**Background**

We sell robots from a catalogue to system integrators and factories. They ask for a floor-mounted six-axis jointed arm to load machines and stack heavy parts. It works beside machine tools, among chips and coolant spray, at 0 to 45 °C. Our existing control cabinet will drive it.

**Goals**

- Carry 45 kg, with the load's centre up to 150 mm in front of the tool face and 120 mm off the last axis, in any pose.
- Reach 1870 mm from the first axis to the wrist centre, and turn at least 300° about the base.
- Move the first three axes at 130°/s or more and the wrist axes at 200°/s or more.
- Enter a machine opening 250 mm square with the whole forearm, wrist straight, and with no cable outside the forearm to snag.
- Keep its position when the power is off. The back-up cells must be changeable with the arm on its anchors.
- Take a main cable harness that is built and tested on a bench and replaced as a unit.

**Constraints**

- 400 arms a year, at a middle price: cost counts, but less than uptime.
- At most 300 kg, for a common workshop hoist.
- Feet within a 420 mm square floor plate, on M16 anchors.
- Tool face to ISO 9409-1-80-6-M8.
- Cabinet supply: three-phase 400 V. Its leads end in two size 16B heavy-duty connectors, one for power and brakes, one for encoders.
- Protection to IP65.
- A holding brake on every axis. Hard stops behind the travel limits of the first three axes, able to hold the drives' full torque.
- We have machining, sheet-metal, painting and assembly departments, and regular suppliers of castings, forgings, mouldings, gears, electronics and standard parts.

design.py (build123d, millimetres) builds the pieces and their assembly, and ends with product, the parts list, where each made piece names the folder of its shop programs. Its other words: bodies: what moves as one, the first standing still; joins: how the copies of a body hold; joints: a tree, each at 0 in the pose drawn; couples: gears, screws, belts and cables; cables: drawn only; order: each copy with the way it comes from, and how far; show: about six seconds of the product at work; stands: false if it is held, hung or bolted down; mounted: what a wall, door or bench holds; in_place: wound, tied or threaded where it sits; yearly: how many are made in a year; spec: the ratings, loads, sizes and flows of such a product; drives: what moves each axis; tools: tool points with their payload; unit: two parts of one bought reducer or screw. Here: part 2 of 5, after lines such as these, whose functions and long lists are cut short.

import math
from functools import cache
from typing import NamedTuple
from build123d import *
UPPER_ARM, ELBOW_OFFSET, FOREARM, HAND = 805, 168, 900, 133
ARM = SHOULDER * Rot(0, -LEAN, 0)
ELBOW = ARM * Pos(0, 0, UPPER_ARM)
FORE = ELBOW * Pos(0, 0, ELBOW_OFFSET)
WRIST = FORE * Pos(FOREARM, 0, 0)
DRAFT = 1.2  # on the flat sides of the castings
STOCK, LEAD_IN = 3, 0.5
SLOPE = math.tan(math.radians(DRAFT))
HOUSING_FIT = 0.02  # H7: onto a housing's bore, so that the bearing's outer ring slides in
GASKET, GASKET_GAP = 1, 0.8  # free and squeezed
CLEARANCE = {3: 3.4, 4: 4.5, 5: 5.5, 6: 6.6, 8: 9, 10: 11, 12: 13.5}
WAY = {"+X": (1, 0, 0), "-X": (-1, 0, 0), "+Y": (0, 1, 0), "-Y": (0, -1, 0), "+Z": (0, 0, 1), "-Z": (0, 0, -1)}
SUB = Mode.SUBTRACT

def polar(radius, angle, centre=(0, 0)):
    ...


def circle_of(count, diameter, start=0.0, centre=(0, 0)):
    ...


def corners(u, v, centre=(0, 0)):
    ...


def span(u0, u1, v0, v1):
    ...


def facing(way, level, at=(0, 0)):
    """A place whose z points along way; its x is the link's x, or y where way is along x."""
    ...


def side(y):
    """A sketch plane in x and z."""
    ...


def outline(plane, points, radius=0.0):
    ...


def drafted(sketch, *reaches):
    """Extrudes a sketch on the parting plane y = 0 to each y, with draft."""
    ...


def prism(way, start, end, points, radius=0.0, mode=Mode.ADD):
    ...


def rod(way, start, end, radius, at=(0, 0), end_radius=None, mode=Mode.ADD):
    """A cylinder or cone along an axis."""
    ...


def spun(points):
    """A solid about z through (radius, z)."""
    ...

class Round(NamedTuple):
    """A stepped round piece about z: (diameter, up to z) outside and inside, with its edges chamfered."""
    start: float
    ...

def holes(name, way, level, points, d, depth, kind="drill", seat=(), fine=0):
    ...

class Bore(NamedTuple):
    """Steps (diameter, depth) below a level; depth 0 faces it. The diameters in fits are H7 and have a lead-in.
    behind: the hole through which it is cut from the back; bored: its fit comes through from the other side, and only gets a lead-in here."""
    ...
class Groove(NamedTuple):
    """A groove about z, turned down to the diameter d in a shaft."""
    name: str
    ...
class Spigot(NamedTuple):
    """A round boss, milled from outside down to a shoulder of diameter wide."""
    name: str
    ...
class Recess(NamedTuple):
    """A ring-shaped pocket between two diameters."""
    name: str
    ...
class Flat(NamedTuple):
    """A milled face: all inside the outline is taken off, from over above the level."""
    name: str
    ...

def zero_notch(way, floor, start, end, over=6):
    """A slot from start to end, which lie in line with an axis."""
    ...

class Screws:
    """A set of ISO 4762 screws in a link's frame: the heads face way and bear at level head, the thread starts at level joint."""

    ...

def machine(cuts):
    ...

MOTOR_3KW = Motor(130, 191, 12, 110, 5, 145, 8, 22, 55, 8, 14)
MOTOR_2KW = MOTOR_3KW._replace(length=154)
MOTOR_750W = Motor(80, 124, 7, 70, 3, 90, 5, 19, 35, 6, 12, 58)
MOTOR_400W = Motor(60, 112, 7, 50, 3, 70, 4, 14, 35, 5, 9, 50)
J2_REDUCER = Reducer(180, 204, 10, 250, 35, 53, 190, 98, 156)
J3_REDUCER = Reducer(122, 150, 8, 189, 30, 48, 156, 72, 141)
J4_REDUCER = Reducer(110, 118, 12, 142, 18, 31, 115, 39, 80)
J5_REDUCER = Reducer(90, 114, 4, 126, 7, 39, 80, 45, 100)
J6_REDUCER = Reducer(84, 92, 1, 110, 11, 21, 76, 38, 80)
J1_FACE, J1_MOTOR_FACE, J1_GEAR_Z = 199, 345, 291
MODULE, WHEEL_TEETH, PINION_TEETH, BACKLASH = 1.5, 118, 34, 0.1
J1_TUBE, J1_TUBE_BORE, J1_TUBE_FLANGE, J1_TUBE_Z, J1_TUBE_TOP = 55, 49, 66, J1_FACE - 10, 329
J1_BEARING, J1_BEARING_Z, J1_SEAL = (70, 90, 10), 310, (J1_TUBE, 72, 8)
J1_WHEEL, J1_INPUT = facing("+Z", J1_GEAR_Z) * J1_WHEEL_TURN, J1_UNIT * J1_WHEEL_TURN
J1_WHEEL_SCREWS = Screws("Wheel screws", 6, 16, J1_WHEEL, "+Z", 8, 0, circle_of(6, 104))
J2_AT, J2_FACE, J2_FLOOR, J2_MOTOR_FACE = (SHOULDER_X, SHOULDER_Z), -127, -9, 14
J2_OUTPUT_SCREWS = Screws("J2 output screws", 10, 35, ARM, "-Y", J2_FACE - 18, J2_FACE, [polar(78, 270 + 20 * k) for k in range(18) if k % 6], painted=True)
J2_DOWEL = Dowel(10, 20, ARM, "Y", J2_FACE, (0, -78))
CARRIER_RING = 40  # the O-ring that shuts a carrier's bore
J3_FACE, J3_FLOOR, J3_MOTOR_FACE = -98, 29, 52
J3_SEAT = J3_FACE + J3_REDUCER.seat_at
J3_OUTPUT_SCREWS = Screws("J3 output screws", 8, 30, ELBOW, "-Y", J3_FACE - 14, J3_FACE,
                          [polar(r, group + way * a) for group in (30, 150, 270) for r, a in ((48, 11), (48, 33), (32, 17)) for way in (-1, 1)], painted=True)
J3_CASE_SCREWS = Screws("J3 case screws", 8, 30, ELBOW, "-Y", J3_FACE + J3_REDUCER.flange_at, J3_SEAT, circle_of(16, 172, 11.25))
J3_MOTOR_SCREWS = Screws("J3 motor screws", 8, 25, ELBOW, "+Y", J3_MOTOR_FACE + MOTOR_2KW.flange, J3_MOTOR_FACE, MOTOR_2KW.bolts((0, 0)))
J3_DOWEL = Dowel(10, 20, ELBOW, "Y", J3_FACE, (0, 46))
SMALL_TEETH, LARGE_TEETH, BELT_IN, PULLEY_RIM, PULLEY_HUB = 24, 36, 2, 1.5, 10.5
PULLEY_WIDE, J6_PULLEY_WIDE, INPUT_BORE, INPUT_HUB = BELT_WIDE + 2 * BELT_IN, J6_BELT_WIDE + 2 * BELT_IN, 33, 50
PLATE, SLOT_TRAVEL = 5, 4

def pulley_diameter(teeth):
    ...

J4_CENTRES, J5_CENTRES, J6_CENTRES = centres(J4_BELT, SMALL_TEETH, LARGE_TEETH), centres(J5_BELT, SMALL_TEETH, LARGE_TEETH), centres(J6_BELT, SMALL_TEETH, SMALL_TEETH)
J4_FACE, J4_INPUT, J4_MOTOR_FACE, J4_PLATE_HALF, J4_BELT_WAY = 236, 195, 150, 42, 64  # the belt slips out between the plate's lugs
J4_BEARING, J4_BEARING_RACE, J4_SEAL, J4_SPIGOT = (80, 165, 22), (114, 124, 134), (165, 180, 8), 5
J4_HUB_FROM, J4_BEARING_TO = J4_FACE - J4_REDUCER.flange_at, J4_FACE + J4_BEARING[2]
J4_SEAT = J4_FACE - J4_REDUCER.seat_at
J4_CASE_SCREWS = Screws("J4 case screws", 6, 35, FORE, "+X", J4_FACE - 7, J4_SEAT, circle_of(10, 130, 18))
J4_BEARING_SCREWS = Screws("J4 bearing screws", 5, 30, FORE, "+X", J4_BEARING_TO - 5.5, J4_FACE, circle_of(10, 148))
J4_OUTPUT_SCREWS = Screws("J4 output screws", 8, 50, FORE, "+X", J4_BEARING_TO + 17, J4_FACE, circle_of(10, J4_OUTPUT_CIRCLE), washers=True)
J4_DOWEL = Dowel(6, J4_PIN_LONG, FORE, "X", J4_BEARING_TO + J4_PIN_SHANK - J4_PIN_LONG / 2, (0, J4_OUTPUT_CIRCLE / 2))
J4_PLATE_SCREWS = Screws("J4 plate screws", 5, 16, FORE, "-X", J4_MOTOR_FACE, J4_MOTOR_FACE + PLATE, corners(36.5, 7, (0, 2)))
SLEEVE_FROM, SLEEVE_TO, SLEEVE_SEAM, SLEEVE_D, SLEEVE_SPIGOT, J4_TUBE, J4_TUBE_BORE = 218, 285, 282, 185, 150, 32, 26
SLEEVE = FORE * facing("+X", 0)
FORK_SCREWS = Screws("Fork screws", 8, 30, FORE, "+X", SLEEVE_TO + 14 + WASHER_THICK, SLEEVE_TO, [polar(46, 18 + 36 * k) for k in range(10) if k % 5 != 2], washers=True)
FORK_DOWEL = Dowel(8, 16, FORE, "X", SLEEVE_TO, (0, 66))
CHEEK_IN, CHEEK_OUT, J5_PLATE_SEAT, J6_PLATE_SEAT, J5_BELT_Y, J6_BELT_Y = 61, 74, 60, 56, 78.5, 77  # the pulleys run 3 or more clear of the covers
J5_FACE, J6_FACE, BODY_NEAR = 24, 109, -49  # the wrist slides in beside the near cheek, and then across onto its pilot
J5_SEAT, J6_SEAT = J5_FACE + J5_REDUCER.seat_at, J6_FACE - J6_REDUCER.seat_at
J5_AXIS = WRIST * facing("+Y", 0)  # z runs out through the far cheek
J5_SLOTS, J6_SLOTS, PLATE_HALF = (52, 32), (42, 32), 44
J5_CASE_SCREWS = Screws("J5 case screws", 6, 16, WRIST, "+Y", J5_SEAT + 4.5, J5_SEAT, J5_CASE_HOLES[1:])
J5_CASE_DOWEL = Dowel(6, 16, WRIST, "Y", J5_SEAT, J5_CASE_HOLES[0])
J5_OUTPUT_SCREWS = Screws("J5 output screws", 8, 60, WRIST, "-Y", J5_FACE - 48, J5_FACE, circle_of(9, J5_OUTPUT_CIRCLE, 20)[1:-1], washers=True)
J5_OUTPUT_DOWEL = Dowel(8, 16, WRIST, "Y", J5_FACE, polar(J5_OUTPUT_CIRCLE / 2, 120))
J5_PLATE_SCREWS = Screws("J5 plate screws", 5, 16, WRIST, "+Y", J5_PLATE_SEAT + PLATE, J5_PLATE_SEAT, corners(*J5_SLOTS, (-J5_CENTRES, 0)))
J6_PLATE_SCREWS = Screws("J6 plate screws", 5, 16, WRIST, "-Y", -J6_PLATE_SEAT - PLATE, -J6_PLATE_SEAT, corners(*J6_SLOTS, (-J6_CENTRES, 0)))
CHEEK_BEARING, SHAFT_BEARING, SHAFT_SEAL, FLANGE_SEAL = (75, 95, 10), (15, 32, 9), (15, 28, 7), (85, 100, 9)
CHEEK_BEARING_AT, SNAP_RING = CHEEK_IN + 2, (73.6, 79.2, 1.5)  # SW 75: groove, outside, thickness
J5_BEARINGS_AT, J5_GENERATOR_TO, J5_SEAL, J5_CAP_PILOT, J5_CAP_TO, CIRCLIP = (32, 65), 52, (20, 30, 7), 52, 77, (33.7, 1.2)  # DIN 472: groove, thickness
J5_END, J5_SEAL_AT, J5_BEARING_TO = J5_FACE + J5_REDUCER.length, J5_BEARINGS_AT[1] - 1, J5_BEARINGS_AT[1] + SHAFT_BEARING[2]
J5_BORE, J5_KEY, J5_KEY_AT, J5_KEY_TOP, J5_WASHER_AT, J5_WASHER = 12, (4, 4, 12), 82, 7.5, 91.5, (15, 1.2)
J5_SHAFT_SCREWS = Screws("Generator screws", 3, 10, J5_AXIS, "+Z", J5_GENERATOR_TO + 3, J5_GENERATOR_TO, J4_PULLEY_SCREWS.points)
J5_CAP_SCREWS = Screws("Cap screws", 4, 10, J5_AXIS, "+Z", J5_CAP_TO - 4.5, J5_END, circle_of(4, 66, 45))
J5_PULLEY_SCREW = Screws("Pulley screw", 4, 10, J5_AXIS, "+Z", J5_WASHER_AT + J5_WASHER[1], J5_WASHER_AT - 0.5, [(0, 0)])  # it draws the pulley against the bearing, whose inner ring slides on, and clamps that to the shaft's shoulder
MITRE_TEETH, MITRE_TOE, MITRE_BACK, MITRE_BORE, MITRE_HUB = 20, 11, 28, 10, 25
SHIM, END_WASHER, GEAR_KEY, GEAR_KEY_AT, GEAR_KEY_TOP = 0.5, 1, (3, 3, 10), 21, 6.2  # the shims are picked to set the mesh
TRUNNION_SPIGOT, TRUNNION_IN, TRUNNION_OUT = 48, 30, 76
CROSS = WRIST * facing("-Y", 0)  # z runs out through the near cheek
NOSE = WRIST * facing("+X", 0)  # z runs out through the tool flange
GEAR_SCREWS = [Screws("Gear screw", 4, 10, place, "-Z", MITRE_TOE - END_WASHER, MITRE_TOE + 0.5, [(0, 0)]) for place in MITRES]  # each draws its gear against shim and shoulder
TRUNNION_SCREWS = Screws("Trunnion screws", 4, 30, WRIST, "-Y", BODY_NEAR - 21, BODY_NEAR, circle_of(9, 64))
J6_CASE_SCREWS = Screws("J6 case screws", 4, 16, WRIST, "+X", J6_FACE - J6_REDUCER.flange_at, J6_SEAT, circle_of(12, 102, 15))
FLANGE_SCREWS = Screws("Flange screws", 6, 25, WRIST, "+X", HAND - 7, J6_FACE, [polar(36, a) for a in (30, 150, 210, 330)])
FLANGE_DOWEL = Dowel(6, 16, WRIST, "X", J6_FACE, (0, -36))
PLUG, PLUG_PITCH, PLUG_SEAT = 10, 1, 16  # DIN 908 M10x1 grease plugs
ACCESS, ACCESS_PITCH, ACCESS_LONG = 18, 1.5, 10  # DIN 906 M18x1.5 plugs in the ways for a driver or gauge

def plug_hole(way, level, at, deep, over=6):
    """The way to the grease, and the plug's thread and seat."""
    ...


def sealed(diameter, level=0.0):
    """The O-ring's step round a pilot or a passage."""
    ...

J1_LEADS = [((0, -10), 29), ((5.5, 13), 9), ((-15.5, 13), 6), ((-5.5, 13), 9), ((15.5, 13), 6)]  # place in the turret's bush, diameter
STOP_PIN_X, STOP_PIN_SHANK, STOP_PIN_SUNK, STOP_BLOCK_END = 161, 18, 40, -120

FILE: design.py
# ---------------------------------------------------------------- upper arm
ARM_PARTING, ARM_LOW, ARM_TOP = -148, 105, 71.5
ARM_SIDES = [(100, 87, 15), (180, 70, 12), (260, 59, 12), (340, 52.5, 13), (430, 51, 15), (520, 52.5, 18), (610, 58, 23), (700, 65, 26)]  # along the arm, half width, fall of the flank
HUB_FALL = 20
ARM_OUTER = [(-120, -182), (0, -193), (137, -213), (250, -223), (380, -225), (500, -218), (620, -200), (740, -171), (805, -158), (890, -150)]  # along, y
ARM_BACK_LOW, ARM_BACK_WAIST, ARM_BACK_TOP, ARM_WALL = J2_FACE + 4, -135, J3_FACE + 4, 7
LOW_POCKET, TOP_POCKET = (90, [(86, 38), (68, 86), (38, 124), (0, 138)]), (65, [(57, -56), (40, -102), (21, -131), (0, -141)])
ARM_PADS, PAD_SIZE, PAD_HOLES, PADS_CAST = [(177, -227), (623, -208)], (24, 13), 17, -230  # along, y of the face
GROOVE = [(120, 30, 3), (200, 35, 5), (345, 23, 7), (480, 19, 7), (600, 22, 6), (680, 20, 3)]  # along, half width, depth
STUD, STUD_SUNK, STUD_HIGH, J3_STUD_FACE = 28, 21, 22, ARM_BACK_TOP - 6  # solid stop studs, bonded deep in the arm
J2_STUDS, J3_STUD = [polar(146, 79), polar(146, 106)], polar(120, -79, (0, UPPER_ARM))  # the buffers land just past both ends of J2 and the lower end of J3
STUDS = [ARM * facing("+Y", y, at) for y, at in (*((ARM_BACK_LOW, at) for at in J2_STUDS), (J3_STUD_FACE, J3_STUD))]
HUB_RING, STUD_FLOOR, J3_ZERO_PIN, ZERO_PIN = 93, ARM_BACK_LOW - STUD_SUNK - 6, (-32, -97), 6  # at J3's zero a pin passes through the arm into the elbow
CLAMPING = 6.8  # the holes that hold the arm on the mill then take the conduit holders' screws
HOLDER_SCREWS = [Screws("Conduit holder screws", 6, length, ARM, "+Y", seat + length - 7, seat, [(-PAD_HOLES, z), (PAD_HOLES, z)]) for (z, _), seat, length in zip(ARM_PADS, (STUD_FLOOR, -132), (30, 16))]


def arm_plan(y, wall=0.0):
    """The arm's outline at y: the flanks fall away from the parting, toward the outer face and, between the hubs, toward the back."""
    out, back = max(ARM_PARTING - y, 0) / 80, max(y - ARM_PARTING, 0)
    share = 0.25 * out + 0.75 * out ** 2
    inset = wall + share * HUB_FALL + back / 20
    low, top = polar(ARM_LOW - inset, 9), polar(ARM_TOP - inset, -3, (0, UPPER_ARM))
    flank = [low, *((w - wall - share * fall - back * (0.05 + 0.2 * math.sin(math.pi * z / UPPER_ARM) ** 4), z) for z, w, fall in ARM_SIDES), top]
    with BuildSketch(side(y)) as sketch:
        with BuildLine():
            ThreePointArc((-low[0], low[1]), (0, inset - ARM_LOW), low)
            ThreePointArc(top, (0, UPPER_ARM + ARM_TOP - inset), (-top[0], top[1]))
            for a in (1, -1):
                add(Edge.make_spline([Vector(a * x, z) for x, z in flank], [Vector(polar(1, 90 + a * 9)), Vector(polar(1, 90 - a * 3))], parameters=[15, *(row[0] for row in ARM_SIDES), UPPER_ARM - 4], scale=False))
        make_face()
    return sketch.sketch


def arm_bow(outer, back):
    """The arm's outline seen from the front: the outer face bows out, and the back follows it."""
    with BuildPart() as bow:
        with BuildSketch(Plane.YZ):
            with BuildLine():
                face = [(y + outer, z) for z, y in ARM_OUTER]
                low, waist, top = (y - back for y in (ARM_BACK_LOW + STOCK, ARM_BACK_WAIST, ARM_BACK_TOP + STOCK))
                Spline(*face)
                Polyline(face[-1], (top, face[-1][1]), (top, 740))
                Spline((top, 740), (waist, 550), tangents=[(0, -1), (0, -1)])
                Line((waist, 550), (waist, 225))
                Spline((waist, 225), (low, 160), tangents=[(0, -1), (0, -1)])
                Polyline((low, 160), (low, face[0][1]), face[0])
            make_face()
        extrude(amount=120, both=True)
    return bow.part


def egg(y, centre, radius, points, inset=0.0):
    """A pocket's outline: round at the joint, and pointed toward the arm's middle."""
    way = math.copysign(1, points[-1][1])
    half = [(x * (1 - inset / radius), centre + z * (1 - inset / radius)) for x, z in [(radius, 0), *points]]
    with BuildSketch(side(y)) as sketch:
        with BuildLine():
            ThreePointArc((-half[0][0], centre), (0, centre - way * half[0][0]), half[0])
            Spline(*half, *((-x, z) for x, z in half[-2::-1]), tangents=[(0, way), (0, -way)])
        make_face()
    return sketch.sketch


def spoke(start, end, centre, angle, length, half):
    prism("Y", start, end, [polar(math.hypot(r, t), angle + math.degrees(math.atan2(t, r)), centre) for r, t in span(0, length, -half, half)], mode=SUB)


@cache
def arm_core():
    """Both pockets with their ribs, and the cable channel between them."""
    low_floor, top_floor, top = J2_OUTPUT_SCREWS.head - 2, J3_OUTPUT_SCREWS.head - 2, (0, UPPER_ARM)
    with BuildPart() as core:
        loft([arm_plan(y, ARM_WALL + 1) for y in (ARM_PARTING, -190, -232)])  # it follows the flanks over the parting, so that their wall is even
        loft([arm_plan(y, ARM_WALL + 1) for y in (ARM_PARTING, top_floor)], ruled=True)  # the upper pocket's floor runs on under the J3 stop, and tapers into the back wall
        add(arm_bow(ARM_WALL + 7, ARM_WALL), mode=Mode.INTERSECT)
        for z0, z1 in ((-200, 98), (UPPER_ARM - 72, 1000)):
            prism("Z", z0, z1, corners(200, 300), mode=SUB)
        loft([egg(low_floor, 0, *LOW_POCKET, 1.5), egg(-235, 0, *LOW_POCKET, -1)], ruled=True)
        loft([egg(top_floor, UPPER_ARM, *TOP_POCKET, 1.5), egg(-220, UPPER_ARM, *TOP_POCKET, -1.5)], ruled=True)
        with BuildPart(mode=SUB):  # solid behind the J2 stops
            prism("Y", -80, STUD_FLOOR, span(-100, 100, 50, 166))
            rod("Y", -80, STUD_FLOOR, HUB_RING, mode=SUB)
        rod("Y", -80, J3_STUD_FACE - STUD_SUNK - 6.5, STUD / 2 + 8, J3_STUD, mode=SUB)
        for screws in HOLDER_SCREWS:
            prism("Y", -80, screws.joint, corners(PAD_HOLES + 9, 12, (0, screws.points[0][1])), 4, mode=SUB)
        rod("Y", low_floor + 5, -161, 18, mode=SUB)
        for angle in (30, 150, 270):
            spoke(low_floor + 5, -160, (0, 0), angle, 95, 5)
            rod("Y", low_floor + 5, -163 if angle == 270 else -186, 12.5, polar(80, angle), mode=SUB)
        rod("Y", low_floor + 5, -161, 11, (0, -49), mode=SUB)
        rod("Y", top_floor + 3, -137, 15, top, mode=SUB)
        for angle in (90, 210, 330):
            spoke(top_floor + 3, -136, top, angle, 80, 3)
    return core.part


@cache
def arm_skin():
    with BuildPart() as arm:
        loft([arm_plan(y) for y in (ARM_PARTING, -190, -232)])
        loft([arm_plan(y) for y in (ARM_PARTING, -88)], ruled=True)
        add(arm_bow(0, 0), mode=Mode.INTERSECT)
        for z, half, depth in GROOVE:
            (z0, y0), (z1, y1) = next(pair for pair in zip(ARM_OUTER, ARM_OUTER[1:]) if pair[1][0] > z)
            y = y0 + (y1 - y0) * (z - z0) / (z1 - z0) - 0.7
            with BuildSketch(Plane.XY.offset(z)):
                with Locations((0, y - depth)):
                    Ellipse(half * 1.15, 2 * depth)
        loft(mode=SUB)
        for z, y in ARM_PADS:  # cast level with each other, so that the arm lies on them to be milled
            extrude(outline(side(y + 24), corners(PAD_SIZE[0] + 1, PAD_SIZE[1] + 1, (0, z)), 5), amount=y + 24 - PADS_CAST, dir=(0, -1, 0), taper=3)
        rod("Y", -125, J3_STUD_FACE + STOCK, STUD / 2 + 10, J3_STUD, STUD / 2 + 8)
    return arm.part


@cache
def arm_casting():
    with BuildPart() as arm:
        add(arm_skin())
        add(arm_core(), mode=SUB)
    return arm.part


def arm_cuts():
    return [
        Flat("Back of the J2 hub", "+Y", ARM_BACK_LOW, span(-190, 190, -180, 168)),
        Bore("J2 carrier seat", "+Y", ARM_BACK_LOW, (0, 0), [(J2_REDUCER.output, 4), sealed(CARRIER_RING, 4)], (J2_REDUCER.output,), 0.5),
        Flat("Back of the J3 hub", "+Y", ARM_BACK_TOP, span(-150, 150, UPPER_ARM - 103, UPPER_ARM + 150)),
        Bore("J3 carrier seat", "+Y", ARM_BACK_TOP, (0, UPPER_ARM), [(J3_REDUCER.output, 4), sealed(CARRIER_RING, 4)], (J3_REDUCER.output,), 0.5),
        *(Bore("Seat of a J2 stop", "+Y", ARM_BACK_LOW, at, [(STUD, STUD_SUNK)], (STUD,), 0.5) for at in J2_STUDS),
        Bore("Seat of the J3 stop", "+Y", J3_STUD_FACE, J3_STUD, [(STUD + 22, 0), (STUD, STUD_SUNK)], (STUD,), 8),
        J2_DOWEL.hole(ARM, "+"), J3_DOWEL.hole(ARM, "+"), zero_notch("+Y", ARM_BACK_LOW - 3, (0, 7 - ARM_LOW), (0, -3 - ARM_LOW)),
        holes("Zero pin hole", "+Y", ARM_BACK_TOP, [J3_ZERO_PIN], ZERO_PIN, 34, "ream").within(ARM, ELBOW),
        *(screws.clear(ARM, 9)._replace(d=CLAMPING) for screws in HOLDER_SCREWS),
        J2_OUTPUT_SCREWS.clear(ARM, 3), J3_OUTPUT_SCREWS.clear(ARM, 3),
        *(Flat("Pad", "-Y", y, corners(PAD_SIZE[0] + 8, PAD_SIZE[1] + 8, (0, z)), over=y - PADS_CAST + 1) for z, y in ARM_PADS),
        *(holes("Pad threads", "-Y", y, [(-PAD_HOLES, z), (PAD_HOLES, z)], 8, 25, "tap through") for z, y in ARM_PADS)]


def make_upper_arm():
    with BuildPart() as arm:
        add(arm_casting())
        machine(arm_cuts())
    return arm.part


# ---------------------------------------------------------------- elbow housing
ELBOW_DRUM, ELBOW_NEAR, ELBOW_FAR, ELBOW_SIDE, ELBOW_ROOM, ELBOW_WALL = 109, -74, 66, 55, 44.5, 7
HORN = [(-20, 66, 205, 100, 2.4), (10, 76, 229, 60, 2.6), (40, 84, 245, 25, 2.8), (70, 89, 254, 8, 2.8), (98, 91, 258, 14, 2.8),
        (126, 92, 259, 37, 2.9), (154, 92, 260, 55, 2.8), (182, 92.5, 260.5, 68, 2.3), (210, 93, 261, 75, 2)]  # x, half width, top, bottom, fullness below
ELBOW_LIP, ELBOW_FRONT = 96, 217
SIDE_POCKET = [(-130, -40), (100, -40), (120, 35), (131, 80), (148, 138), (163, 165), (157, 193), (-130, 193)]
RIBS, RIB_THICK, TOP_LUGS, TOP_LUG_FACE = (154, 167, 180), 7, (124, 192), 270
BACK_ANGLE, BACK_AT = 52.7, 114  # the back carries a service cover
BACK = Rot(0, -BACK_ANGLE, 0) * Pos(0, 0, BACK_AT)  # the sloping back: x runs up it
BACK_COVER, BACK_COVER_THICK = span(18, 194, -ELBOW_SIDE, ELBOW_SIDE), 6
BACK_WINDOW = (95, 210)
BACK_COVER_PLACE = ELBOW * BACK * Pos(0, 0, GASKET_GAP)
BACK_SCREWS = Screws("Back cover screws", 4, 10, BACK_COVER_PLACE, "+Z", 2, -GASKET_GAP, corners(45, 50, (95, 0)) + [(25, 0), (186, 0)])
# Conduit fitting and J3's glands sit in an entry plate that belongs to the harness; its plugs go through the window behind it
CONDUIT, FITTING_AT, FITTING_THREAD, GLANDS_AT, GLAND = J1_LEADS[0][1], (6, 144), 32, [(50, 168), (76, 168)], 16
ENTRY_FACE, ENTRY_THICK, ENTRY_RADIUS, ENTRY_EDGE, ENTRY_PAD = ELBOW_SIDE + 1, 8, 8, 1, [(-90, 100), (12, 100), (101, 139), (101, 195), (-90, 195)]
ENTRY_OUTLINE, ENTRY_WINDOW = [(-54, 114), (34, 114), (98, 142), (98, 190), (4, 190)], [(-30, 126), (31, 126), (86, 150), (86, 178), (10, 178)]
ENTRY = ELBOW * facing("+Y", ENTRY_FACE + GASKET_GAP)  # y runs downward


def on_entry(points):
    return [(x, -z) for x, z in points]


ENTRY_SCREWS = Screws("Entry plate screws", 4, 12, ENTRY, "+Z", ENTRY_THICK - 4.5, -GASKET_GAP, on_entry([(-37, 120.5), (32, 120.5), (91.5, 147), (91, 183), (36, 183.5), (-6, 167)]))
J3_PLUGS, J3_DRAIN = [("+Y", J3_MOTOR_FACE + STOCK, at) for at in circle_of(4, 147)], ("-Z", -ELBOW_DRUM + 2, (0, 0))
BELT_GAUGE = ("+Y", 86, (176, ELBOW_OFFSET - 30))  # a plugged hole at the J4 belt's span, to measure its tension


def horn_section(x, half, top, bottom, fullness):
    """An ellipse above the J4 axis, and a fuller belly below it."""
    points = []
    for c, s in circle_of(24, 2):
        high, n = (top - ELBOW_OFFSET, 2) if s > 0 else (ELBOW_OFFSET - bottom, fullness)
        reach = (abs(c) ** n + abs(s) ** n) ** (-1 / n)
        points.append(Vector(x, half * reach * c, ELBOW_OFFSET + high * reach * s))
    return Face(Wire([Edge.make_spline(points, periodic=True, parameters=list(range(25)))]))


def behind_back(depth):
    """All that lies behind the sloping back, which is roofed for its draft."""
    with BuildPart() as wedge:
        prism("X", -150, 330, [(-120, depth - 120 * SLOPE), (0, depth), (120, depth - 120 * SLOPE), (120, 150), (-120, 150)])
    return wedge.part.moved(BACK)

@cache
def elbow_cores():
    """The room of the J4 drive and the grease room of J3, with their prints."""
    with BuildPart() as room:
        loft([horn_section(x, half - ELBOW_WALL, top - ELBOW_WALL, bottom + ELBOW_WALL + 2, n) for x, half, top, bottom, n in HORN])
        prism("X", J4_SEAT - 18, 220, corners(120, 200, (0, 150)), mode=SUB)
        add(behind_back(-12), mode=SUB)
        for way in (-1, 1):
            prism("Y", way * ELBOW_ROOM, way * 120, [(-130, -40), (110, -40), (142, 78), (158, 135), (172, 163), (166, 202), (-130, 202)], mode=SUB)
        prism("Y", 0, ENTRY_FACE + 25, ENTRY_WINDOW, ENTRY_RADIUS)
        prism("X", -110, 60, span(-ELBOW_ROOM - 0.5, ELBOW_ROOM + 0.5, *BACK_WINDOW), 8)
        rod("Y", -26, ELBOW_ROOM - 1, ELBOW_DRUM - ELBOW_WALL - 1)  # the drum is hollow round the grease room, but for the drain's rib
        prism("Y", -26, ELBOW_ROOM - 1, span(-54, 0, 70, BACK_WINDOW[0] + 10), 4)
        prism("Y", -30, ELBOW_ROOM, span(-11, 11, -ELBOW_DRUM, 0), mode=SUB)
        rod("Y", -100, 100, 87, mode=SUB)
        rod("Y", -100, -27.5, 94, mode=SUB)
        for way in (-1, 1):
            prism("X", J4_MOTOR_FACE + PLATE - 2, J4_MOTOR_FACE + PLATE + 12, span(way * 29, way * 90, ELBOW_OFFSET - 12, ELBOW_OFFSET + 16), 4, mode=SUB)
        rod("Y", BELT_GAUGE[1] - ACCESS_LONG, 100, ACCESS / 2 + 6, BELT_GAUGE[2], mode=SUB)
        rod("X", J4_SEAT - 25, ELBOW_FRONT + 45, J4_REDUCER.pilot / 2 - STOCK, (0, ELBOW_OFFSET))
    with BuildPart() as grease:
        rod("Y", ELBOW_NEAR - 30, J3_SEAT - STOCK, J3_REDUCER.flange / 2 - 2)
        rod("Y", J3_SEAT - STOCK, J3_SEAT + 10, J3_REDUCER.pilot / 2 - STOCK)
        rod("Y", J3_SEAT + 10, J3_FLOOR, J3_REDUCER.pilot / 2 + 1)
        fillet(grease.edges().group_by(Axis.Y)[-1], 8)
        rod("Y", 0, J3_MOTOR_FACE + STOCK, 28)
        rod("Y", J3_MOTOR_FACE + STOCK, ELBOW_FAR + 25, 83)
    return room.part, grease.part


@cache
def elbow_skin():
    with BuildPart() as horn:
        loft([horn_section(*row) for row in HORN])
        drafted(outline(side(0), [(-112, 40), (60, 20), (60, 189), (-30, 189)], 3), -ELBOW_SIDE - 3, ELBOW_SIDE + 3)
        for way, ribs in ((-1, RIBS), (1, ())):
            with BuildSketch(side(0), mode=Mode.PRIVATE) as pocket:
                add(outline(Plane.XY, SIDE_POCKET, 10))
                for z in ribs:
                    with Locations((20, z)):
                        Rectangle(400, RIB_THICK, mode=SUB)
            for face in pocket.sketch.faces():
                mouth = Face(face.outer_wire().offset_2d(40 * SLOPE, kind=Kind.INTERSECTION))
                loft([face.moved(Pos(0, way * ELBOW_SIDE, 0)), mouth.moved(Pos(0, way * (ELBOW_SIDE + 40), 0))], ruled=True, mode=SUB)
        extrude(outline(side(ELBOW_SIDE - 1), ENTRY_PAD, 4), amount=ENTRY_FACE + STOCK - ELBOW_SIDE + 1, dir=(0, 1, 0), taper=DRAFT)
        add(behind_back(STOCK), mode=SUB)
    with BuildPart() as elbow:
        add(horn.part)
        rod("Y", 0, ELBOW_NEAR - STOCK, ELBOW_DRUM, end_radius=ELBOW_DRUM - 1.7)
        rod("Y", 0, ELBOW_FAR, ELBOW_DRUM, end_radius=ELBOW_DRUM - 1.5)
        with Locations(facing("+X", 0, (0, ELBOW_OFFSET))):
            add(spun([(0, HORN[-1][0] - 1), (ELBOW_LIP - 1, HORN[-1][0] - 1), (ELBOW_LIP, HORN[-1][0] + 1), (ELBOW_LIP, ELBOW_FRONT + STOCK), (0, ELBOW_FRONT + STOCK)]))
        for x in TOP_LUGS:
            drafted(outline(side(0), span(x - 10, x + 10, 225, TOP_LUG_FACE + STOCK), 3), -60, 60)
        drafted(outline(side(0), span(138, 163, 52, 80), 3), -42, 42)
        drafted(outline(side(0), [(66, 82), (77, 106), (97, 97), (124, 29), (99, 20)], 3), -92)  # J3 stop
    return elbow.part


@cache
def elbow_casting():
    with BuildPart() as elbow:
        add(elbow_skin())
        add(elbow_cores(), mode=SUB)
    return elbow.part


def elbow_cuts():
    seat, axis, sunk = J3_SEAT - ELBOW_NEAR, (0, ELBOW_OFFSET), ELBOW_FRONT - J4_SEAT
    return [
        Bore("J3 case seat", "-Y", ELBOW_NEAR, (0, 0), [(2 * ELBOW_DRUM, 0)], over=20),
        Bore("J3 case seat", "-Y", ELBOW_NEAR, (0, 0), [(J3_REDUCER.flange + 3, seat), sealed(J3_REDUCER.pilot, seat), (J3_REDUCER.pilot, seat + 11)], (J3_REDUCER.pilot,), 0.5),
        J3_CASE_SCREWS.tapped(ELBOW), holes("Zero pin hole", "-Y", ELBOW_NEAR, [J3_ZERO_PIN], ZERO_PIN, 8, "ream"),
        Flat("J3 motor pad", "+Y", J3_MOTOR_FACE, corners(MOTOR_2KW.frame / 2 + 1, MOTOR_2KW.frame / 2 + 1), 11, 16),
        Bore("J3 motor seat", "+Y", J3_MOTOR_FACE, (0, 0), [sealed(MOTOR_2KW.pilot), (MOTOR_2KW.pilot, 6)], (MOTOR_2KW.pilot,), 0.5),
        J3_MOTOR_SCREWS.tapped(ELBOW),
        holes("Clamping holes", "+Y", J3_MOTOR_FACE + STOCK, circle_of(4, 84, 45), 8, 27),
        holes("J3 grease holes", *J3_PLUGS[0][:2], [at for _, _, at in J3_PLUGS], PLUG - PLUG_PITCH, 36),
        holes("J3 grease threads", *J3_PLUGS[0][:2], [at for _, _, at in J3_PLUGS], PLUG, 10, "tap", fine=PLUG_PITCH),
        Flat("Seat of the entry plate", "+Y", ENTRY_FACE, span(-75, 110, ENTRY_OUTLINE[0][1] - 1.5, ENTRY_OUTLINE[-1][1] + 1.5), ENTRY_RADIUS), ENTRY_SCREWS.tapped(ELBOW, ENTRY_FACE - ELBOW_ROOM + 0.5),
        holes("Belt gauge hole", *BELT_GAUGE[:2], [BELT_GAUGE[2]], ACCESS, ACCESS_LONG + 0.5, "tap through", (ACCESS + 4, 7), ACCESS_PITCH),
        Bore("J4 case seat", "+X", ELBOW_FRONT, axis, [(2 * ELBOW_LIP + 6, 0), (J4_REDUCER.flange + 1, sunk), (J4_REDUCER.pilot, sunk + 19), (J4_BELT_WAY, ELBOW_FRONT - J4_MOTOR_FACE - 2)], (J4_REDUCER.pilot,)),
        J4_CASE_SCREWS.tapped(ELBOW), zero_notch("+X", ELBOW_FRONT - 3, (ELBOW_LIP - 6, ELBOW_OFFSET), (ELBOW_LIP + 2, ELBOW_OFFSET)),
        holes("J4 plate screws", "+X", J4_PLATE_SCREWS.joint + 12, [(y, z + ELBOW_OFFSET) for y, z in J4_PLATE_SCREWS.points], 5, 12.2, "tap through"),
        Bore("Seat of the J4 plate", "-X", J4_PLATE_SCREWS.joint, axis, [(2 * ELBOW_ROOM + 3, 0)], over=4, behind=J4_BELT_WAY),
        Flat("Top lugs", "+Z", TOP_LUG_FACE, span(TOP_LUGS[0] - 16, TOP_LUGS[1] + 14, -66, 66)),
        holes("Threads for an extra load", "+Z", TOP_LUG_FACE, corners((TOP_LUGS[1] - TOP_LUGS[0]) / 2, 46, (sum(TOP_LUGS) / 2, 0)), 8, 14, "tap"),
        *plug_hole(*J3_DRAIN, 32),
        Flat("Sloping back", "+Z", 0, span(-120, 310, -140, 140), tilt=BACK), BACK_SCREWS.tapped(ELBOW)]


def make_elbow_housing():
    with BuildPart() as elbow:
        add(elbow_casting())
        machine(elbow_cuts())
    return elbow.part


# ---------------------------------------------------------------- forearm fork and side covers
FORK_HALF, FORK_WALL, CROTCH = 62.5, 8, FOREARM - 135
FORK_BAND = SLEEVE_SEAM + 21  # the root is milled round and flush with the sleeve up to here
FORK_ROWS = [(FORK_BAND - 2, 92, 92, 90.5), (326, 87.5, 89, 69), (355, 83, 84.5, 47), (400, 79, 75, 26), (445, 77.5, 65, 11), (490, CHEEK_OUT + STOCK, FORK_HALF, 5)]  # x, half width, half height, corner
COVER_FROM, COVER_HALF, COVER_WALL, COVER_SEAT, COVER_PANEL, COVER_STOCK = 432, 61, 4.5, 4.5, 0.33, 2
COVER_CROWN = [(COVER_FROM, 14), (505, 21), (580, 25.5), (720, 28.5), (FOREARM, 29.5)]  # x, height
COVER_HOLES = [(443 + 102 * k - FOREARM, z) for z in (54, -54) for k in range(5)] + [(54, 0)]
NEAR_COVER, FAR_COVER = (WRIST * facing(way, math.copysign(CHEEK_OUT + GASKET_GAP, sum(WAY[way]))) for way in ("-Y", "+Y"))
NEAR_COVER_SCREWS, FAR_COVER_SCREWS = (Screws("Cover screws", 4, 12, place, "+Z", COVER_SEAT, -GASKET_GAP, COVER_HOLES, painted=True) for place in (NEAR_COVER, FAR_COVER))
# A cover ends 11 behind its last screws. Its form runs on as a panel of the casting, which a seam crosses, and fades into the round root.
ROOT_SEAM, CROTCH_BLEND = 355, [(0, 0), (22, 0.2), (42, 2.2), (54, 7), (FORK_HALF, 14), (75, 26), (FORK_HALF + 25, 36)]  # height, set back
ROOT_PANEL = [(FORK_BAND + 2, 7.5, 12), (330, 7.5, 4), (ROOT_SEAM, 7.5, 0), (395, 10.6, 0), (COVER_FROM + 6, 14.6, 0)]  # x, height, sunk into the fork
# Each motor has its window on its own side only, so that a whole wall carries the shear past it
FORK_WINDOWS = [(1, span(452, 512, -47, 47)), (-1, span(522, 638, -49, 49)), (1, span(607, CROTCH - 17, -49, 49))]
DRIVER_WAYS = holes("Ways for the driver", "+X", CROTCH + 11, FORK_SCREWS.points, ACCESS, 28, "tap through", fine=ACCESS_PITCH)  # in line with the fork's screws
TIE_LUGS, TIE_THICK, TIE_HOLES = [(453, 511), (733, CROTCH - 2)], 6, [(x, z) for x in (462, 482, 502, 742) for z in (-38, 38)]  # for cable ties, and to clamp the fork on the mill


def fork_section(x, wide, high, corner, lower_half=False):
    """A rounded box whose top and bottom fall away from the parting by the draft."""
    centre = (wide - corner, high - (wide - corner) * SLOPE - corner / math.cos(math.radians(DRAFT)))
    arc = [polar(corner, a, centre) for a in (0, 45, 90 - DRAFT)]
    with BuildSketch(Plane.YZ.offset(x)) as sketch:
        with BuildLine():
            for a, b in corners(1, 1):
                ThreePointArc(*((a * y, b * z) for y, z in arc))
                Line((a * arc[2][0], b * arc[2][1]), (0, b * high))
            for a in (-1, 1):
                Line((a * wide, -centre[1]), (a * wide, centre[1]))
        make_face()
        if lower_half:
            Rectangle(400, 200, align=(Align.CENTER, Align.MIN), mode=SUB)
    return sketch.sketch


@cache
def fork_core():
    """The room for motors and cables, and the gap between the cheeks, with their prints."""
    inner = CHEEK_OUT - 7
    with BuildPart() as core:
        loft([fork_section(x, min(wide - FORK_WALL, inner if x > 340 else 80), high - FORK_WALL, max(corner - FORK_WALL - 4, 6)) for x, wide, high, corner in FORK_ROWS])
        extrude(fork_section(FORK_ROWS[-1][0], inner, FORK_HALF - FORK_WALL, 6), amount=CROTCH - FORK_WALL - FORK_ROWS[-1][0], dir=(1, 0, 0))
        panel = [(ROOT_SEAM - 25, inner), (ROOT_SEAM, CHEEK_OUT), (COVER_FROM - FORK_WALL - 1, CHEEK_OUT + 6)]
        prism("Z", -45, 45, panel + [(x, -y) for x, y in panel[::-1]], 5)
        for way, window in FORK_WINDOWS:
            prism("Y", 0, way * (CHEEK_OUT + 25), window, 10)
        for way in (-1, 1):
            prism("Y", -inner - 1, inner + 1, [(CROTCH, way * 30), (CROTCH, way * 60), (CROTCH - 22, way * 60), (CROTCH - 10, way * 40)], mode=SUB)
            for x, z in COVER_HOLES:
                if x + FOREARM < CROTCH:
                    prism("Y", way * 57, way * 110, span(x + FOREARM - 7, x + FOREARM + 7, math.copysign(47.5, z), math.copysign(75, z)), 5, mode=SUB)
        for screws in (J5_PLATE_SCREWS, J6_PLATE_SCREWS):
            for x, z in screws.points:
                way = math.copysign(1, screws.joint)
                prism("Y", way * 36, screws.joint + 2 * way, span(x + FOREARM - 8, x + FOREARM + 8, math.copysign(23, z), math.copysign(65, z)), 5, mode=SUB)
        for point in FORK_SCREWS.points:  # bosses of the access plugs
            rod("X", CROTCH, CROTCH - ACCESS_LONG - 5, ACCESS / 2 + 5.5, point, mode=SUB)
        for start, end in TIE_LUGS:
            for way in (-1, 1):
                prism("Y", -TIE_THICK / 2, TIE_THICK / 2, span(start, end, way * 29, way * 90), 5, mode=SUB)
        rod("X", SLEEVE_SEAM - 40, 310, 30)
    with BuildPart() as gap:
        rows = sorted({(way * z, back) for z, back in CROTCH_BLEND for way in (-1, 1)})
        loft([outline(Plane.XY.offset(z), span(CROTCH - back, FOREARM + 100, -CHEEK_IN, CHEEK_IN), 30) for z, back in rows])
        rod("Y", 0, CHEEK_OUT + 20, J5_REDUCER.pilot / 2 - STOCK, (FOREARM, 0))
        rod("Y", 0, -CHEEK_OUT - 20, CHEEK_BEARING[1] / 2 - 5.5, (FOREARM, 0))
    return core.part, gap.part


def root_panel():
    """In a cover's frame; its front has stock and draft."""
    front = COVER_FROM - FOREARM + 2
    with BuildPart() as panel:
        loft([cover_section(x, high, 0, -12).moved(Pos(0, 0, -sunk)) for x, high, sunk in ROOT_PANEL])
        prism("Y", -FORK_HALF - 5, FORK_HALF + 5, [(front, 17), (front + 2, -14), (front + 9, -14), (front + 9, 17)], mode=SUB)
    return panel.part


@cache
def fork_skin():
    with BuildPart() as fork:
        loft([fork_section(*row) for row in FORK_ROWS])
        extrude(fork_section(*FORK_ROWS[-1]), amount=FOREARM - FORK_ROWS[-1][0], dir=(1, 0, 0))
        revolve(fork_section(FOREARM, *FORK_ROWS[-1][1:], lower_half=True), Axis((FOREARM, 0, 0), (0, -1, 0)), 180)
        with Locations(facing("+X", SLEEVE_SEAM)):
            add(spun([(0, -STOCK), (SLEEVE_D / 2 + 2, -STOCK), (SLEEVE_D / 2 + 2, FORK_BAND - SLEEVE_SEAM - 1.5), (SLEEVE_D / 2 - 3, FORK_BAND - SLEEVE_SEAM + 0.5), (0, FORK_BAND - SLEEVE_SEAM + 0.5)]))
        for way, cover in ((-1, NEAR_COVER), (1, FAR_COVER)):
            add(root_panel().moved(FORE.inverse() * cover))
            prism("Z", -FORK_HALF, FORK_HALF, [(ROOT_SEAM + x, way * (CHEEK_OUT + y)) for x, y in ((-2.5, 11), (0, 7), (2.5, 11))], mode=SUB)
    return fork.part


@cache
def fork_casting():
    with BuildPart() as fork:
        add(fork_skin())
        add(fork_core(), mode=SUB)
    return fork.part


def fork_cuts():
    wrist, face = (FOREARM, 0), span(COVER_FROM - 0.5, FOREARM + 140, -120, 120)
    return [
        Flat("Cover seat", "-Y", -CHEEK_OUT, face, 11, 18), Flat("Cover seat", "+Y", CHEEK_OUT, face, 11, 18),
        Bore("Cheek bearing", "-Y", -CHEEK_OUT, wrist, [(CHEEK_BEARING[1] + HOUSING_FIT, CHEEK_OUT - CHEEK_IN + 1)], (CHEEK_BEARING[1] + HOUSING_FIT,), 0.5),
        Bore("J5 pilot", "+Y", CHEEK_OUT, wrist, [(J5_REDUCER.pilot, CHEEK_OUT - CHEEK_IN + 1)], (J5_REDUCER.pilot,), 0.5, bored=True),
        Bore("J5 case seat", "-Y", J5_SEAT, wrist, [(J5_REDUCER.flange + 2, 0)], over=3, behind=J5_REDUCER.pilot),
        *(Flat("Seat of a motor plate", way, s.joint, corners(slots[0] + 15, PLATE_HALF + 2, (FOREARM - distance, 0)), 8, 20)
          for way, s, slots, distance in (("+Y", J5_PLATE_SCREWS, J5_SLOTS, J5_CENTRES), ("-Y", J6_PLATE_SCREWS, J6_SLOTS, J6_CENTRES))),
        holes("Holes for cable ties", "+Y", TIE_THICK / 2, TIE_HOLES, 6.5, TIE_THICK + 1), holes("Ways for the clamps", "-Y", -CHEEK_OUT - STOCK - 1, TIE_HOLES, 14, 17), DRIVER_WAYS,
        zero_notch("+Y", J5_SEAT - 0.5, (FOREARM + FORK_HALF - 1.5, 0), (FOREARM + FORK_HALF + 3, 0), 18),
        J5_CASE_SCREWS.clear(FORE, 7), holes("J5 dowel hole", "+Y", CHEEK_OUT, [J5_CASE_DOWEL.at], J5_CASE_DOWEL.d, CHEEK_OUT - J5_SEAT + 0.5, "ream").within(FORE, WRIST),
        J5_PLATE_SCREWS.tapped(FORE), J6_PLATE_SCREWS.tapped(FORE), NEAR_COVER_SCREWS.tapped(FORE), FAR_COVER_SCREWS.tapped(FORE),
        Spigot("Round end", "-X", FORK_BAND, (0, 0), SLEEVE_D, FORK_BAND - SLEEVE_SEAM, SLEEVE_D + 16),
        Bore("Sleeve seat", "-X", SLEEVE_SEAM, (0, 0), [(SLEEVE_SPIGOT, SLEEVE_TO - SLEEVE_SEAM), (66, FORK_SCREWS.seat + 3 - SLEEVE_SEAM)], (SLEEVE_SPIGOT,), 0.5),
        Bore("Seat of the washers", "+X", FORK_SCREWS.seat, (0, 0), [(108, 0)], over=3, behind=66),
        holes("Fork screws", "-X", SLEEVE_TO, FORK_SCREWS.points, CLEARANCE[FORK_SCREWS.size], FORK_SCREWS.seat - SLEEVE_TO + 0.2), FORK_DOWEL.hole(FORE, "-")]


def make_forearm_fork():
    with BuildPart() as fork:
        add(fork_casting())
        machine(fork_cuts())
    return fork.part


def cover_section(x, high, inset, low, half=False):
    """A rounded rim, and a raised panel over the belt that fades out toward the rear."""
    wide, top = COVER_HALF - 1.25 * inset, high - inset
    rim = top - COVER_PANEL * (high - 7)
    shoulder = [(wide - 0.012 * high, 0.3 * rim), (wide - 0.25 * rim, rim), (wide - 14, rim)]
    crown = (wide - 30, top)
    with BuildSketch(Plane.YZ.offset(x - FOREARM)) as sketch:
        with BuildLine():
            for a in (1, -1):
                Line((a * (wide - low * 0.04), low), (a * shoulder[0][0], shoulder[0][1]))
                add(Edge.make_bezier(*((a * y, z) for y, z in (shoulder[0], (shoulder[0][0] - 0.02 * rim, 0.8 * rim), shoulder[1], shoulder[2]))))
                add(Edge.make_bezier(*((a * y, z) for y, z in (shoulder[2], (wide - 20, rim), (wide - 20, top), crown))))
            Line(crown, (-crown[0], top))
            Line((wide - low * 0.04, low), (low * 0.04 - wide, low))
        make_face()
        if half:
            Rectangle(200, 200, align=(Align.MIN, Align.CENTER), mode=SUB)
    return sketch.sketch


def cover_form(inset, low):
    with BuildPart() as form:
        loft([cover_section(x + (1.5 * inset if x == COVER_FROM else 0), high, inset, low) for x, high in COVER_CROWN])
        revolve(cover_section(*COVER_CROWN[-1], inset, low, half=True), Axis.Z, 180)
    return form.part


def notch(x, z, half, length):
    """The outline of a screw's recess, open toward the cover's edge."""
    return span(x - half, x + half, z - math.copysign(half, z), z + math.copysign(length, z)) if z else span(x - half, x + length, -half, half)


@cache
def cover_core():
    """The room over belt and pulleys, and its print."""
    with BuildPart() as room:
        add(cover_form(COVER_WALL, -3))
        for x, z in COVER_HOLES:
            extrude(outline(Plane.XY.offset(-4), notch(x, z, 8, 20), 7.9), amount=36, taper=-DRAFT, mode=SUB)
        for x in (COVER_FROM - FOREARM + 70, -20):
            prism("Z", -2.5, -20, corners(50, 40, (x, 0)), 10)
    return room.part


@cache
def cover_skin():
    rear, high = COVER_FROM - FOREARM, COVER_CROWN[-1][1]
    with BuildPart() as cover:
        add(cover_form(0, -COVER_STOCK))
        prism("Y", -FORK_HALF, FORK_HALF, [(rear - high * SLOPE, -COVER_STOCK - high), (rear + high * SLOPE, high - COVER_STOCK), (rear - 5, high)], mode=SUB)  # draft on the rear end
    return cover.part


@cache
def cover_casting():
    with BuildPart() as cover:
        add(cover_skin())
        add(cover_core(), mode=SUB)
    return cover.part


def cover_cuts():
    return [Flat("Rim", "-Z", 0, span(COVER_FROM - FOREARM - 80, 140, -100, 100)),
            *(Flat("Screw recess", "+Z", COVER_SEAT, notch(x, z, 4.5, 16), 4.4, 30) for x, z in COVER_HOLES), NEAR_COVER_SCREWS.clear(NEAR_COVER)]


def make_side_cover():
    with BuildPart() as cover:
        add(cover_casting())
        machine(cover_cuts())
    return cover.part


# ---------------------------------------------------------------- wrist body
BODY, BODY_FRONT, BODY_BOSS, BODY_WALL = 59, J6_FACE - J6_REDUCER.flange_at, 52, 9
J5_POCKET, J6_NOSE, GEAR_FLOOR, PLUG_BOSS = J5_REDUCER.flange + 3, 36, J5_FACE - 6, 11
WRIST_PLUGS = [("+Z", BODY - 1, (50, 0)), ("-Z", 1 - BODY, (36, 0))]
WRIST_PAD = span(71, 85, BODY - 4, BODY + 6)  # J6's fixed mark; the end ring goes on with its notch in line


def bullet(radius, front):
    """A ball about the wrist's centre that runs on along x."""
    with BuildSketch() as half:
        with BuildLine():
            ThreePointArc((-radius, 0), polar(radius, 135), (0, radius))
            Polyline((0, radius), (front, radius), (front, 0), (-radius, 0))
        make_face()
    revolve(half.sketch, Axis.X)


@cache
def wrist_core():
    """The room of the mitre gears, open toward the flange and the near cheek, and a grease room ahead of the J5 screws."""
    pilot_to, floor = J6_FACE - J6_REDUCER.length, GEAR_FLOOR - STOCK
    with BuildPart() as core:
        rod("X", 33, pilot_to - BODY_WALL, BODY - BODY_WALL)
        prism("Y", BODY_NEAR + 16, floor, corners(pilot_to, BODY), mode=Mode.INTERSECT)
        prism("X", 0, pilot_to + 2, span(-J6_NOSE / 2 - 4, floor, -J6_NOSE / 2 - 3, J6_NOSE / 2 + 3), 8)
        rod("Y", BODY_NEAR - 30, floor, TRUNNION_SPIGOT / 2 - STOCK)
        rod("X", pilot_to + 2, BODY_FRONT + STOCK, J6_REDUCER.pilot / 2 - STOCK)
        rod("X", BODY_FRONT + STOCK, BODY_FRONT + 35, BODY + 6)
    return core.part


@cache
def wrist_skin():
    with BuildPart() as body:
        bullet(BODY, BODY_FRONT + STOCK)
        rod("Y", 0, BODY_NEAR - STOCK, BODY_BOSS + 2, end_radius=BODY_BOSS)
        rod("Y", 0, J5_FACE + 2 + STOCK, BODY_BOSS + 2, end_radius=BODY_BOSS + 1)
        rod("Y", J5_FACE + 2 + STOCK, 70, J5_POCKET / 2 - STOCK, end_radius=J5_POCKET / 2 - 2, mode=SUB)
        for way, level, at in WRIST_PLUGS:  # each plug lies flush in its boss
            rod("Z", 0.8 * level, level + 3 * sum(WAY[way]), PLUG_BOSS + 1, at, PLUG_BOSS)
        drafted(outline(side(0), WRIST_PAD, 2), -8, 8)
    return body.part


@cache
def wrist_casting():
    with BuildPart() as body:
        add(wrist_skin())
        add(wrist_core(), mode=SUB)
    return body.part


def wrist_cuts():
    flange = J6_REDUCER.seat_at - J6_REDUCER.flange_at
    return [
        Bore("J6 case seat", "+X", BODY_FRONT, (0, 0), [(2 * BODY + 6, 0), (J6_REDUCER.flange + 1, flange), sealed(J6_REDUCER.pilot, flange),
                                                      (J6_REDUCER.pilot, J6_REDUCER.length - J6_REDUCER.flange_at + 1), (J6_NOSE + 2, BODY_FRONT - 14)], (J6_REDUCER.pilot,)),
        J6_CASE_SCREWS.tapped(WRIST),
        Bore("Trunnion seat", "-Y", BODY_NEAR, (0, 0), [(134, 0), (TRUNNION_SPIGOT, GEAR_FLOOR - BODY_NEAR)], (TRUNNION_SPIGOT,), 11),
        TRUNNION_SCREWS.tapped(WRIST), J5_OUTPUT_SCREWS.clear(WRIST, J5_OUTPUT_SCREWS.seat - BODY_NEAR + 1),
        Bore("J5 output seat", "+Y", J5_FACE + 2, (0, 0), [(J5_POCKET, 0), (J5_REDUCER.output, 2)], (J5_REDUCER.output,), BODY - J5_FACE),
        J5_OUTPUT_DOWEL.hole(WRIST, "+"),
        zero_notch("+Y", BODY - 1.5, (J5_POCKET / 2 - 2, 0), (J5_POCKET / 2 + 12, 0)), zero_notch("+Z", WRIST_PAD[2][1] - 1.5, (WRIST_PAD[0][0] - 2, 0), (WRIST_PAD[1][0] + 2, 0)),
        *(cut for plug in WRIST_PLUGS for cut in plug_hole(*plug, 14))]


def make_wrist_body():
    with BuildPart() as body:
        add(wrist_casting())
        machine(wrist_cuts())
    return body.part


# ---------------------------------------------------------------- turned pieces
SLIP, PRESS, GRIP, BEARING_FIT = 0.04, 0.08, 0.05, 0.01  # off or onto the shaft; GRIP on bought plugs and standoffs
SHRINK = 0.09  # the end ring stays tight on its steel seat at 70 deg C
J1_CABLE_TUBE = Round(0, [(J1_TUBE_FLANGE + PRESS, J1_FACE - J1_TUBE_Z), (J1_TUBE, J1_TUBE_TOP - J1_TUBE_Z)], [(J1_TUBE_BORE, J1_TUBE_TOP - J1_TUBE_Z)], 0.8)
J4_CABLE_TUBE = Round(160, [(J4_TUBE - 2, J4_BEARING_TO), (J4_TUBE + PRESS, SLEEVE_TO), (J4_TUBE + 4, SLEEVE_TO + 3)], [(J4_TUBE_BORE, SLEEVE_TO + 3)])
WHEEL_WIDE, PINION_WIDE = 14, 16
WHEEL = Round(0, [(MODULE * (WHEEL_TEETH + 2), WHEEL_WIDE), (76, J1_BEARING_Z - J1_GEAR_Z), (J1_BEARING[0] + BEARING_FIT, 29)], [(70, 3), (J1_TUBE + 3, 29)])
PINION = Round(0, [(MODULE * (PINION_TEETH + 2), PINION_WIDE), (44, 34)], [(MOTOR_3KW.shaft, 34)])
STOP_PIN = Round(0, [(22, 27), (STOP_PIN_SHANK - SLIP, 27 + STOP_PIN_SUNK)], edge=1)  # set with retaining compound, as the studs are
STOP_STUD = Round(-STUD_SUNK, [(STUD - SLIP, STUD_HIGH)], edge=1)
BUFFER = Round(2, [(42, STUD_HIGH)], [(STUD, STUD_HIGH)])
J3_RING = Round(-ELBOW_NEAR + 0.5, [(192, 84), (164, 90)], [(187, 77), (J3_REDUCER.nose + 0.2, 90)])
J4_HUB = Round(J4_HUB_FROM, [(172, J4_FACE + 2)], [(J4_REDUCER.nose, J4_CASE_SCREWS.head), (J4_BEARING_RACE[2], J4_FACE), (J4_BEARING[1] + HOUSING_FIT, J4_FACE + 2)])
J4_SEAL_AT, SLEEVE_ROOM = J4_FACE + 3, J4_SEAL[1] - 8  # the lip runs on the bearing's hardened and ground outer ring
FOREARM_SLEEVE = Round(SLEEVE_FROM, [(SLEEVE_D, SLEEVE_SEAM - 0.4), (SLEEVE_SPIGOT - 0.1, SLEEVE_TO)],
                       [(J4_SEAL[1], J4_SEAL_AT + J4_SEAL[2]), (SLEEVE_ROOM, J4_BEARING_TO - J4_SPIGOT), (J4_TUBE, SLEEVE_TO)])
SHAFT_BEARINGS_AT, SHAFT_SEAL_AT = (TRUNNION_IN + 1, TRUNNION_OUT - 1 - SHAFT_BEARING[2]), 49
TRUNNION = Round(TRUNNION_IN, [(TRUNNION_SPIGOT - SLIP, -BODY_NEAR), (88, CHEEK_IN - 2), (81, CHEEK_BEARING_AT), (CHEEK_BEARING[0] + BEARING_FIT, TRUNNION_OUT)],
                 [(SHAFT_BEARING[1] + HOUSING_FIT, SHAFT_BEARINGS_AT[0] + SHAFT_BEARING[2]), (SHAFT_SEAL[1], SHAFT_SEAL_AT), (SHAFT_SEAL[1] - 4, SHAFT_BEARINGS_AT[1]), (SHAFT_BEARING[1] + HOUSING_FIT, TRUNNION_OUT)])  # both outer rings slide in, each against its shoulder
TRUNNION_GROOVE = Groove("Snap ring groove", CHEEK_BEARING[0], SNAP_RING[0], CHEEK_BEARING_AT + CHEEK_BEARING[2], SNAP_RING[2] + 0.1)

CROSS_SHAFT = Round(GEAR_SCREWS[0].joint, [(MITRE_BORE - 0.02, MITRE_BACK + SHIM), (19, SHAFT_BEARINGS_AT[0]), (SHAFT_BEARING[0] + BEARING_FIT, J6_BELT_Y), (MOTOR_400W.shaft - 0.02, J6_BELT_Y + J6_PULLEY_WIDE)])
END_RING = Round(103, [(2 * BODY, 118)], [(J6_REDUCER.nose - SHRINK, J6_FACE - 1), (FLANGE_SEAL[1], 118)])
TOOL_FLANGE = Round(J6_FACE, [(FLANGE_SEAL[0], 118.6), (100, HAND)], [(50, HAND)])  # ISO 9409-1-80-6-M8
SMALL_PULLEYS = {motor.shaft: Round(0, [(43, PULLEY_RIM), (pulley_diameter(SMALL_TEETH), wide)], [(motor.shaft, wide)], 0.3) for motor, wide in ((MOTOR_750W, PULLEY_WIDE), (MOTOR_400W, J6_PULLEY_WIDE))}
LARGE_PULLEY = Round(-2, [(INPUT_BORE + 3 - SLIP, 0), (INPUT_HUB - 1, PULLEY_HUB), (62, PULLEY_HUB + PULLEY_RIM), (pulley_diameter(LARGE_TEETH), PULLEY_HUB + PULLEY_WIDE)],
                     [(INPUT_BORE, PULLEY_HUB + PULLEY_WIDE)], 0.3)
J5_SHAFT = Round(J5_BEARINGS_AT[0], [(SHAFT_BEARING[0] + BEARING_FIT, J5_BEARINGS_AT[0] + SHAFT_BEARING[2]), (19, J5_GENERATOR_TO - 2), (INPUT_BORE + 3 - SLIP, J5_GENERATOR_TO), (INPUT_HUB - 1, J5_SHAFT_SCREWS.head),
                                     (J5_SEAL[0], J5_BEARINGS_AT[1]), (SHAFT_BEARING[0] - BEARING_FIT, J5_BEARING_TO - 0.5), (J5_BORE - 0.02, J5_PULLEY_SCREW.joint)], edge=0.3)
J5_CAP = Round(J5_SEAL_AT - J5_SEAL[2], [(35, 60), (J5_CAP_PILOT - SLIP, J5_END), (J5_REDUCER.pilot - 2, J5_CAP_TO)],
               [(J5_SEAL[1], J5_SEAL_AT), (SHAFT_BEARING[1] - 5, J5_BEARINGS_AT[1]), (SHAFT_BEARING[1] + HOUSING_FIT, J5_CAP_TO)], 0.3)
J5_PULLEY = Round(J5_BEARING_TO, [(20, J5_BELT_Y), (LARGE_PULLEY.outside[2][0], J5_BELT_Y + PULLEY_RIM), (pulley_diameter(LARGE_TEETH), J5_BELT_Y + PULLEY_WIDE)],
                  [(J5_BORE, J5_WASHER_AT), (J5_WASHER[0] + 2, J5_BELT_Y + PULLEY_WIDE)], 0.3)
KEYWAY_PLAY, PINION_SET, PULLEY_SET, RING_SET, SHAFT_KEY = 0.3, 25, 9, 87, (5, 5, 12)


WHEEL_GREASE = holes("Grease holes", "+Z", WHEEL_WIDE, circle_of(4, 140, 15), 6.5, WHEEL_WIDE + 1)


def wheel_cuts():
    return [J1_WHEEL_SCREWS.clear(J1_WHEEL, 7)]


def pinion_cuts():
    return [holes("Set screw", "+X", PINION.outside[1][0] / 2, [(0, PINION_SET)], 6, 9, "tap through")]


def ring_cuts():
    return [holes("Set screw", "-X", -J3_RING.outside[1][0] / 2, [(0, RING_SET)], 3, 7.2, "tap through")]


def hub_cuts():
    return [J4_CASE_SCREWS.clear(SLEEVE, 9)._replace(depth=J4_CASE_SCREWS.head - J4_HUB_FROM + 0.2), J4_BEARING_SCREWS.tapped(SLEEVE, J4_FACE - J4_HUB_FROM)]


def sleeve_cuts():
    return [Spigot("Pilot of the bearing", "-Z", J4_BEARING_TO, (0, 0), J4_BEARING[0] - HOUSING_FIT, J4_SPIGOT, SLEEVE_ROOM),
            Recess("Room of the outer ring", "-Z", J4_BEARING_TO, (0, 0), J4_BEARING_RACE[0], SLEEVE_ROOM, 12),
            zero_notch("-Z", SLEEVE_FROM + 3, (J4_SEAL[1] / 2 - 2, 0), (SLEEVE_D / 2 + 2, 0)),
            J4_OUTPUT_SCREWS.clear(SLEEVE, 14)._replace(depth=J4_OUTPUT_SCREWS.seat - J4_BEARING_TO + 0.2), J4_DOWEL.hole(SLEEVE, "-"), FORK_SCREWS.tapped(SLEEVE), FORK_DOWEL.hole(SLEEVE, "+")]


def trunnion_cuts():
    return [TRUNNION_SCREWS.clear(CROSS, 7)]


def keyseat(key, top, z):
    wide, high, long = key
    return Flat("Keyseat", "+X", top - high, corners(wide / 2, long / 2, (0, z)), wide / 2 - 0.01, 4)


def cross_shaft_cuts():
    return [keyseat(GEAR_KEY, GEAR_KEY_TOP, GEAR_KEY_AT), keyseat(SHAFT_KEY, MOTOR_400W.key_top, J6_BELT_Y + J6_PULLEY_WIDE / 2), GEAR_SCREWS[0].tapped(CROSS)]


def j5_shaft_cuts():
    return [keyseat(J5_KEY, J5_KEY_TOP, J5_KEY_AT), J5_SHAFT_SCREWS.clear(J5_AXIS), J5_PULLEY_SCREW.tapped(J5_AXIS)]


def j5_cap_cuts():
    groove = CIRCLIP[1] + 0.1
    return [J5_CAP_SCREWS.clear(J5_AXIS, 5), Bore("Circlip groove", "-Z", J5_BEARING_TO + groove, (0, 0), [(CIRCLIP[0], 0)], over=groove, behind=SHAFT_BEARING[1])]


def end_ring_cuts():
    return [zero_notch("+Z", END_RING.outside[0][1] - 1.5, (0, FLANGE_SEAL[1] / 2 + 4), (0, BODY + 2))]


def flange_cuts():
    return [FLANGE_SCREWS.clear(NOSE, 8), holes("Tool threads", "+Z", HAND, circle_of(6, 80), 8, 9.5, "tap"), holes("Tool dowel", "+Z", HAND, [polar(40, 90)], 8, 8, "ream"),
            holes("Dowel hole", "+X", HAND, [FLANGE_DOWEL.at], FLANGE_DOWEL.d, HAND - J6_FACE + 1, "ream").within(NOSE, WRIST),
            zero_notch("+Z", TOOL_FLANGE.outside[0][1] - 0.3, (0, TOOL_FLANGE.outside[1][0] / 2 + 0.3), (0, TOOL_FLANGE.outside[1][0] / 2 + 4), 16)]
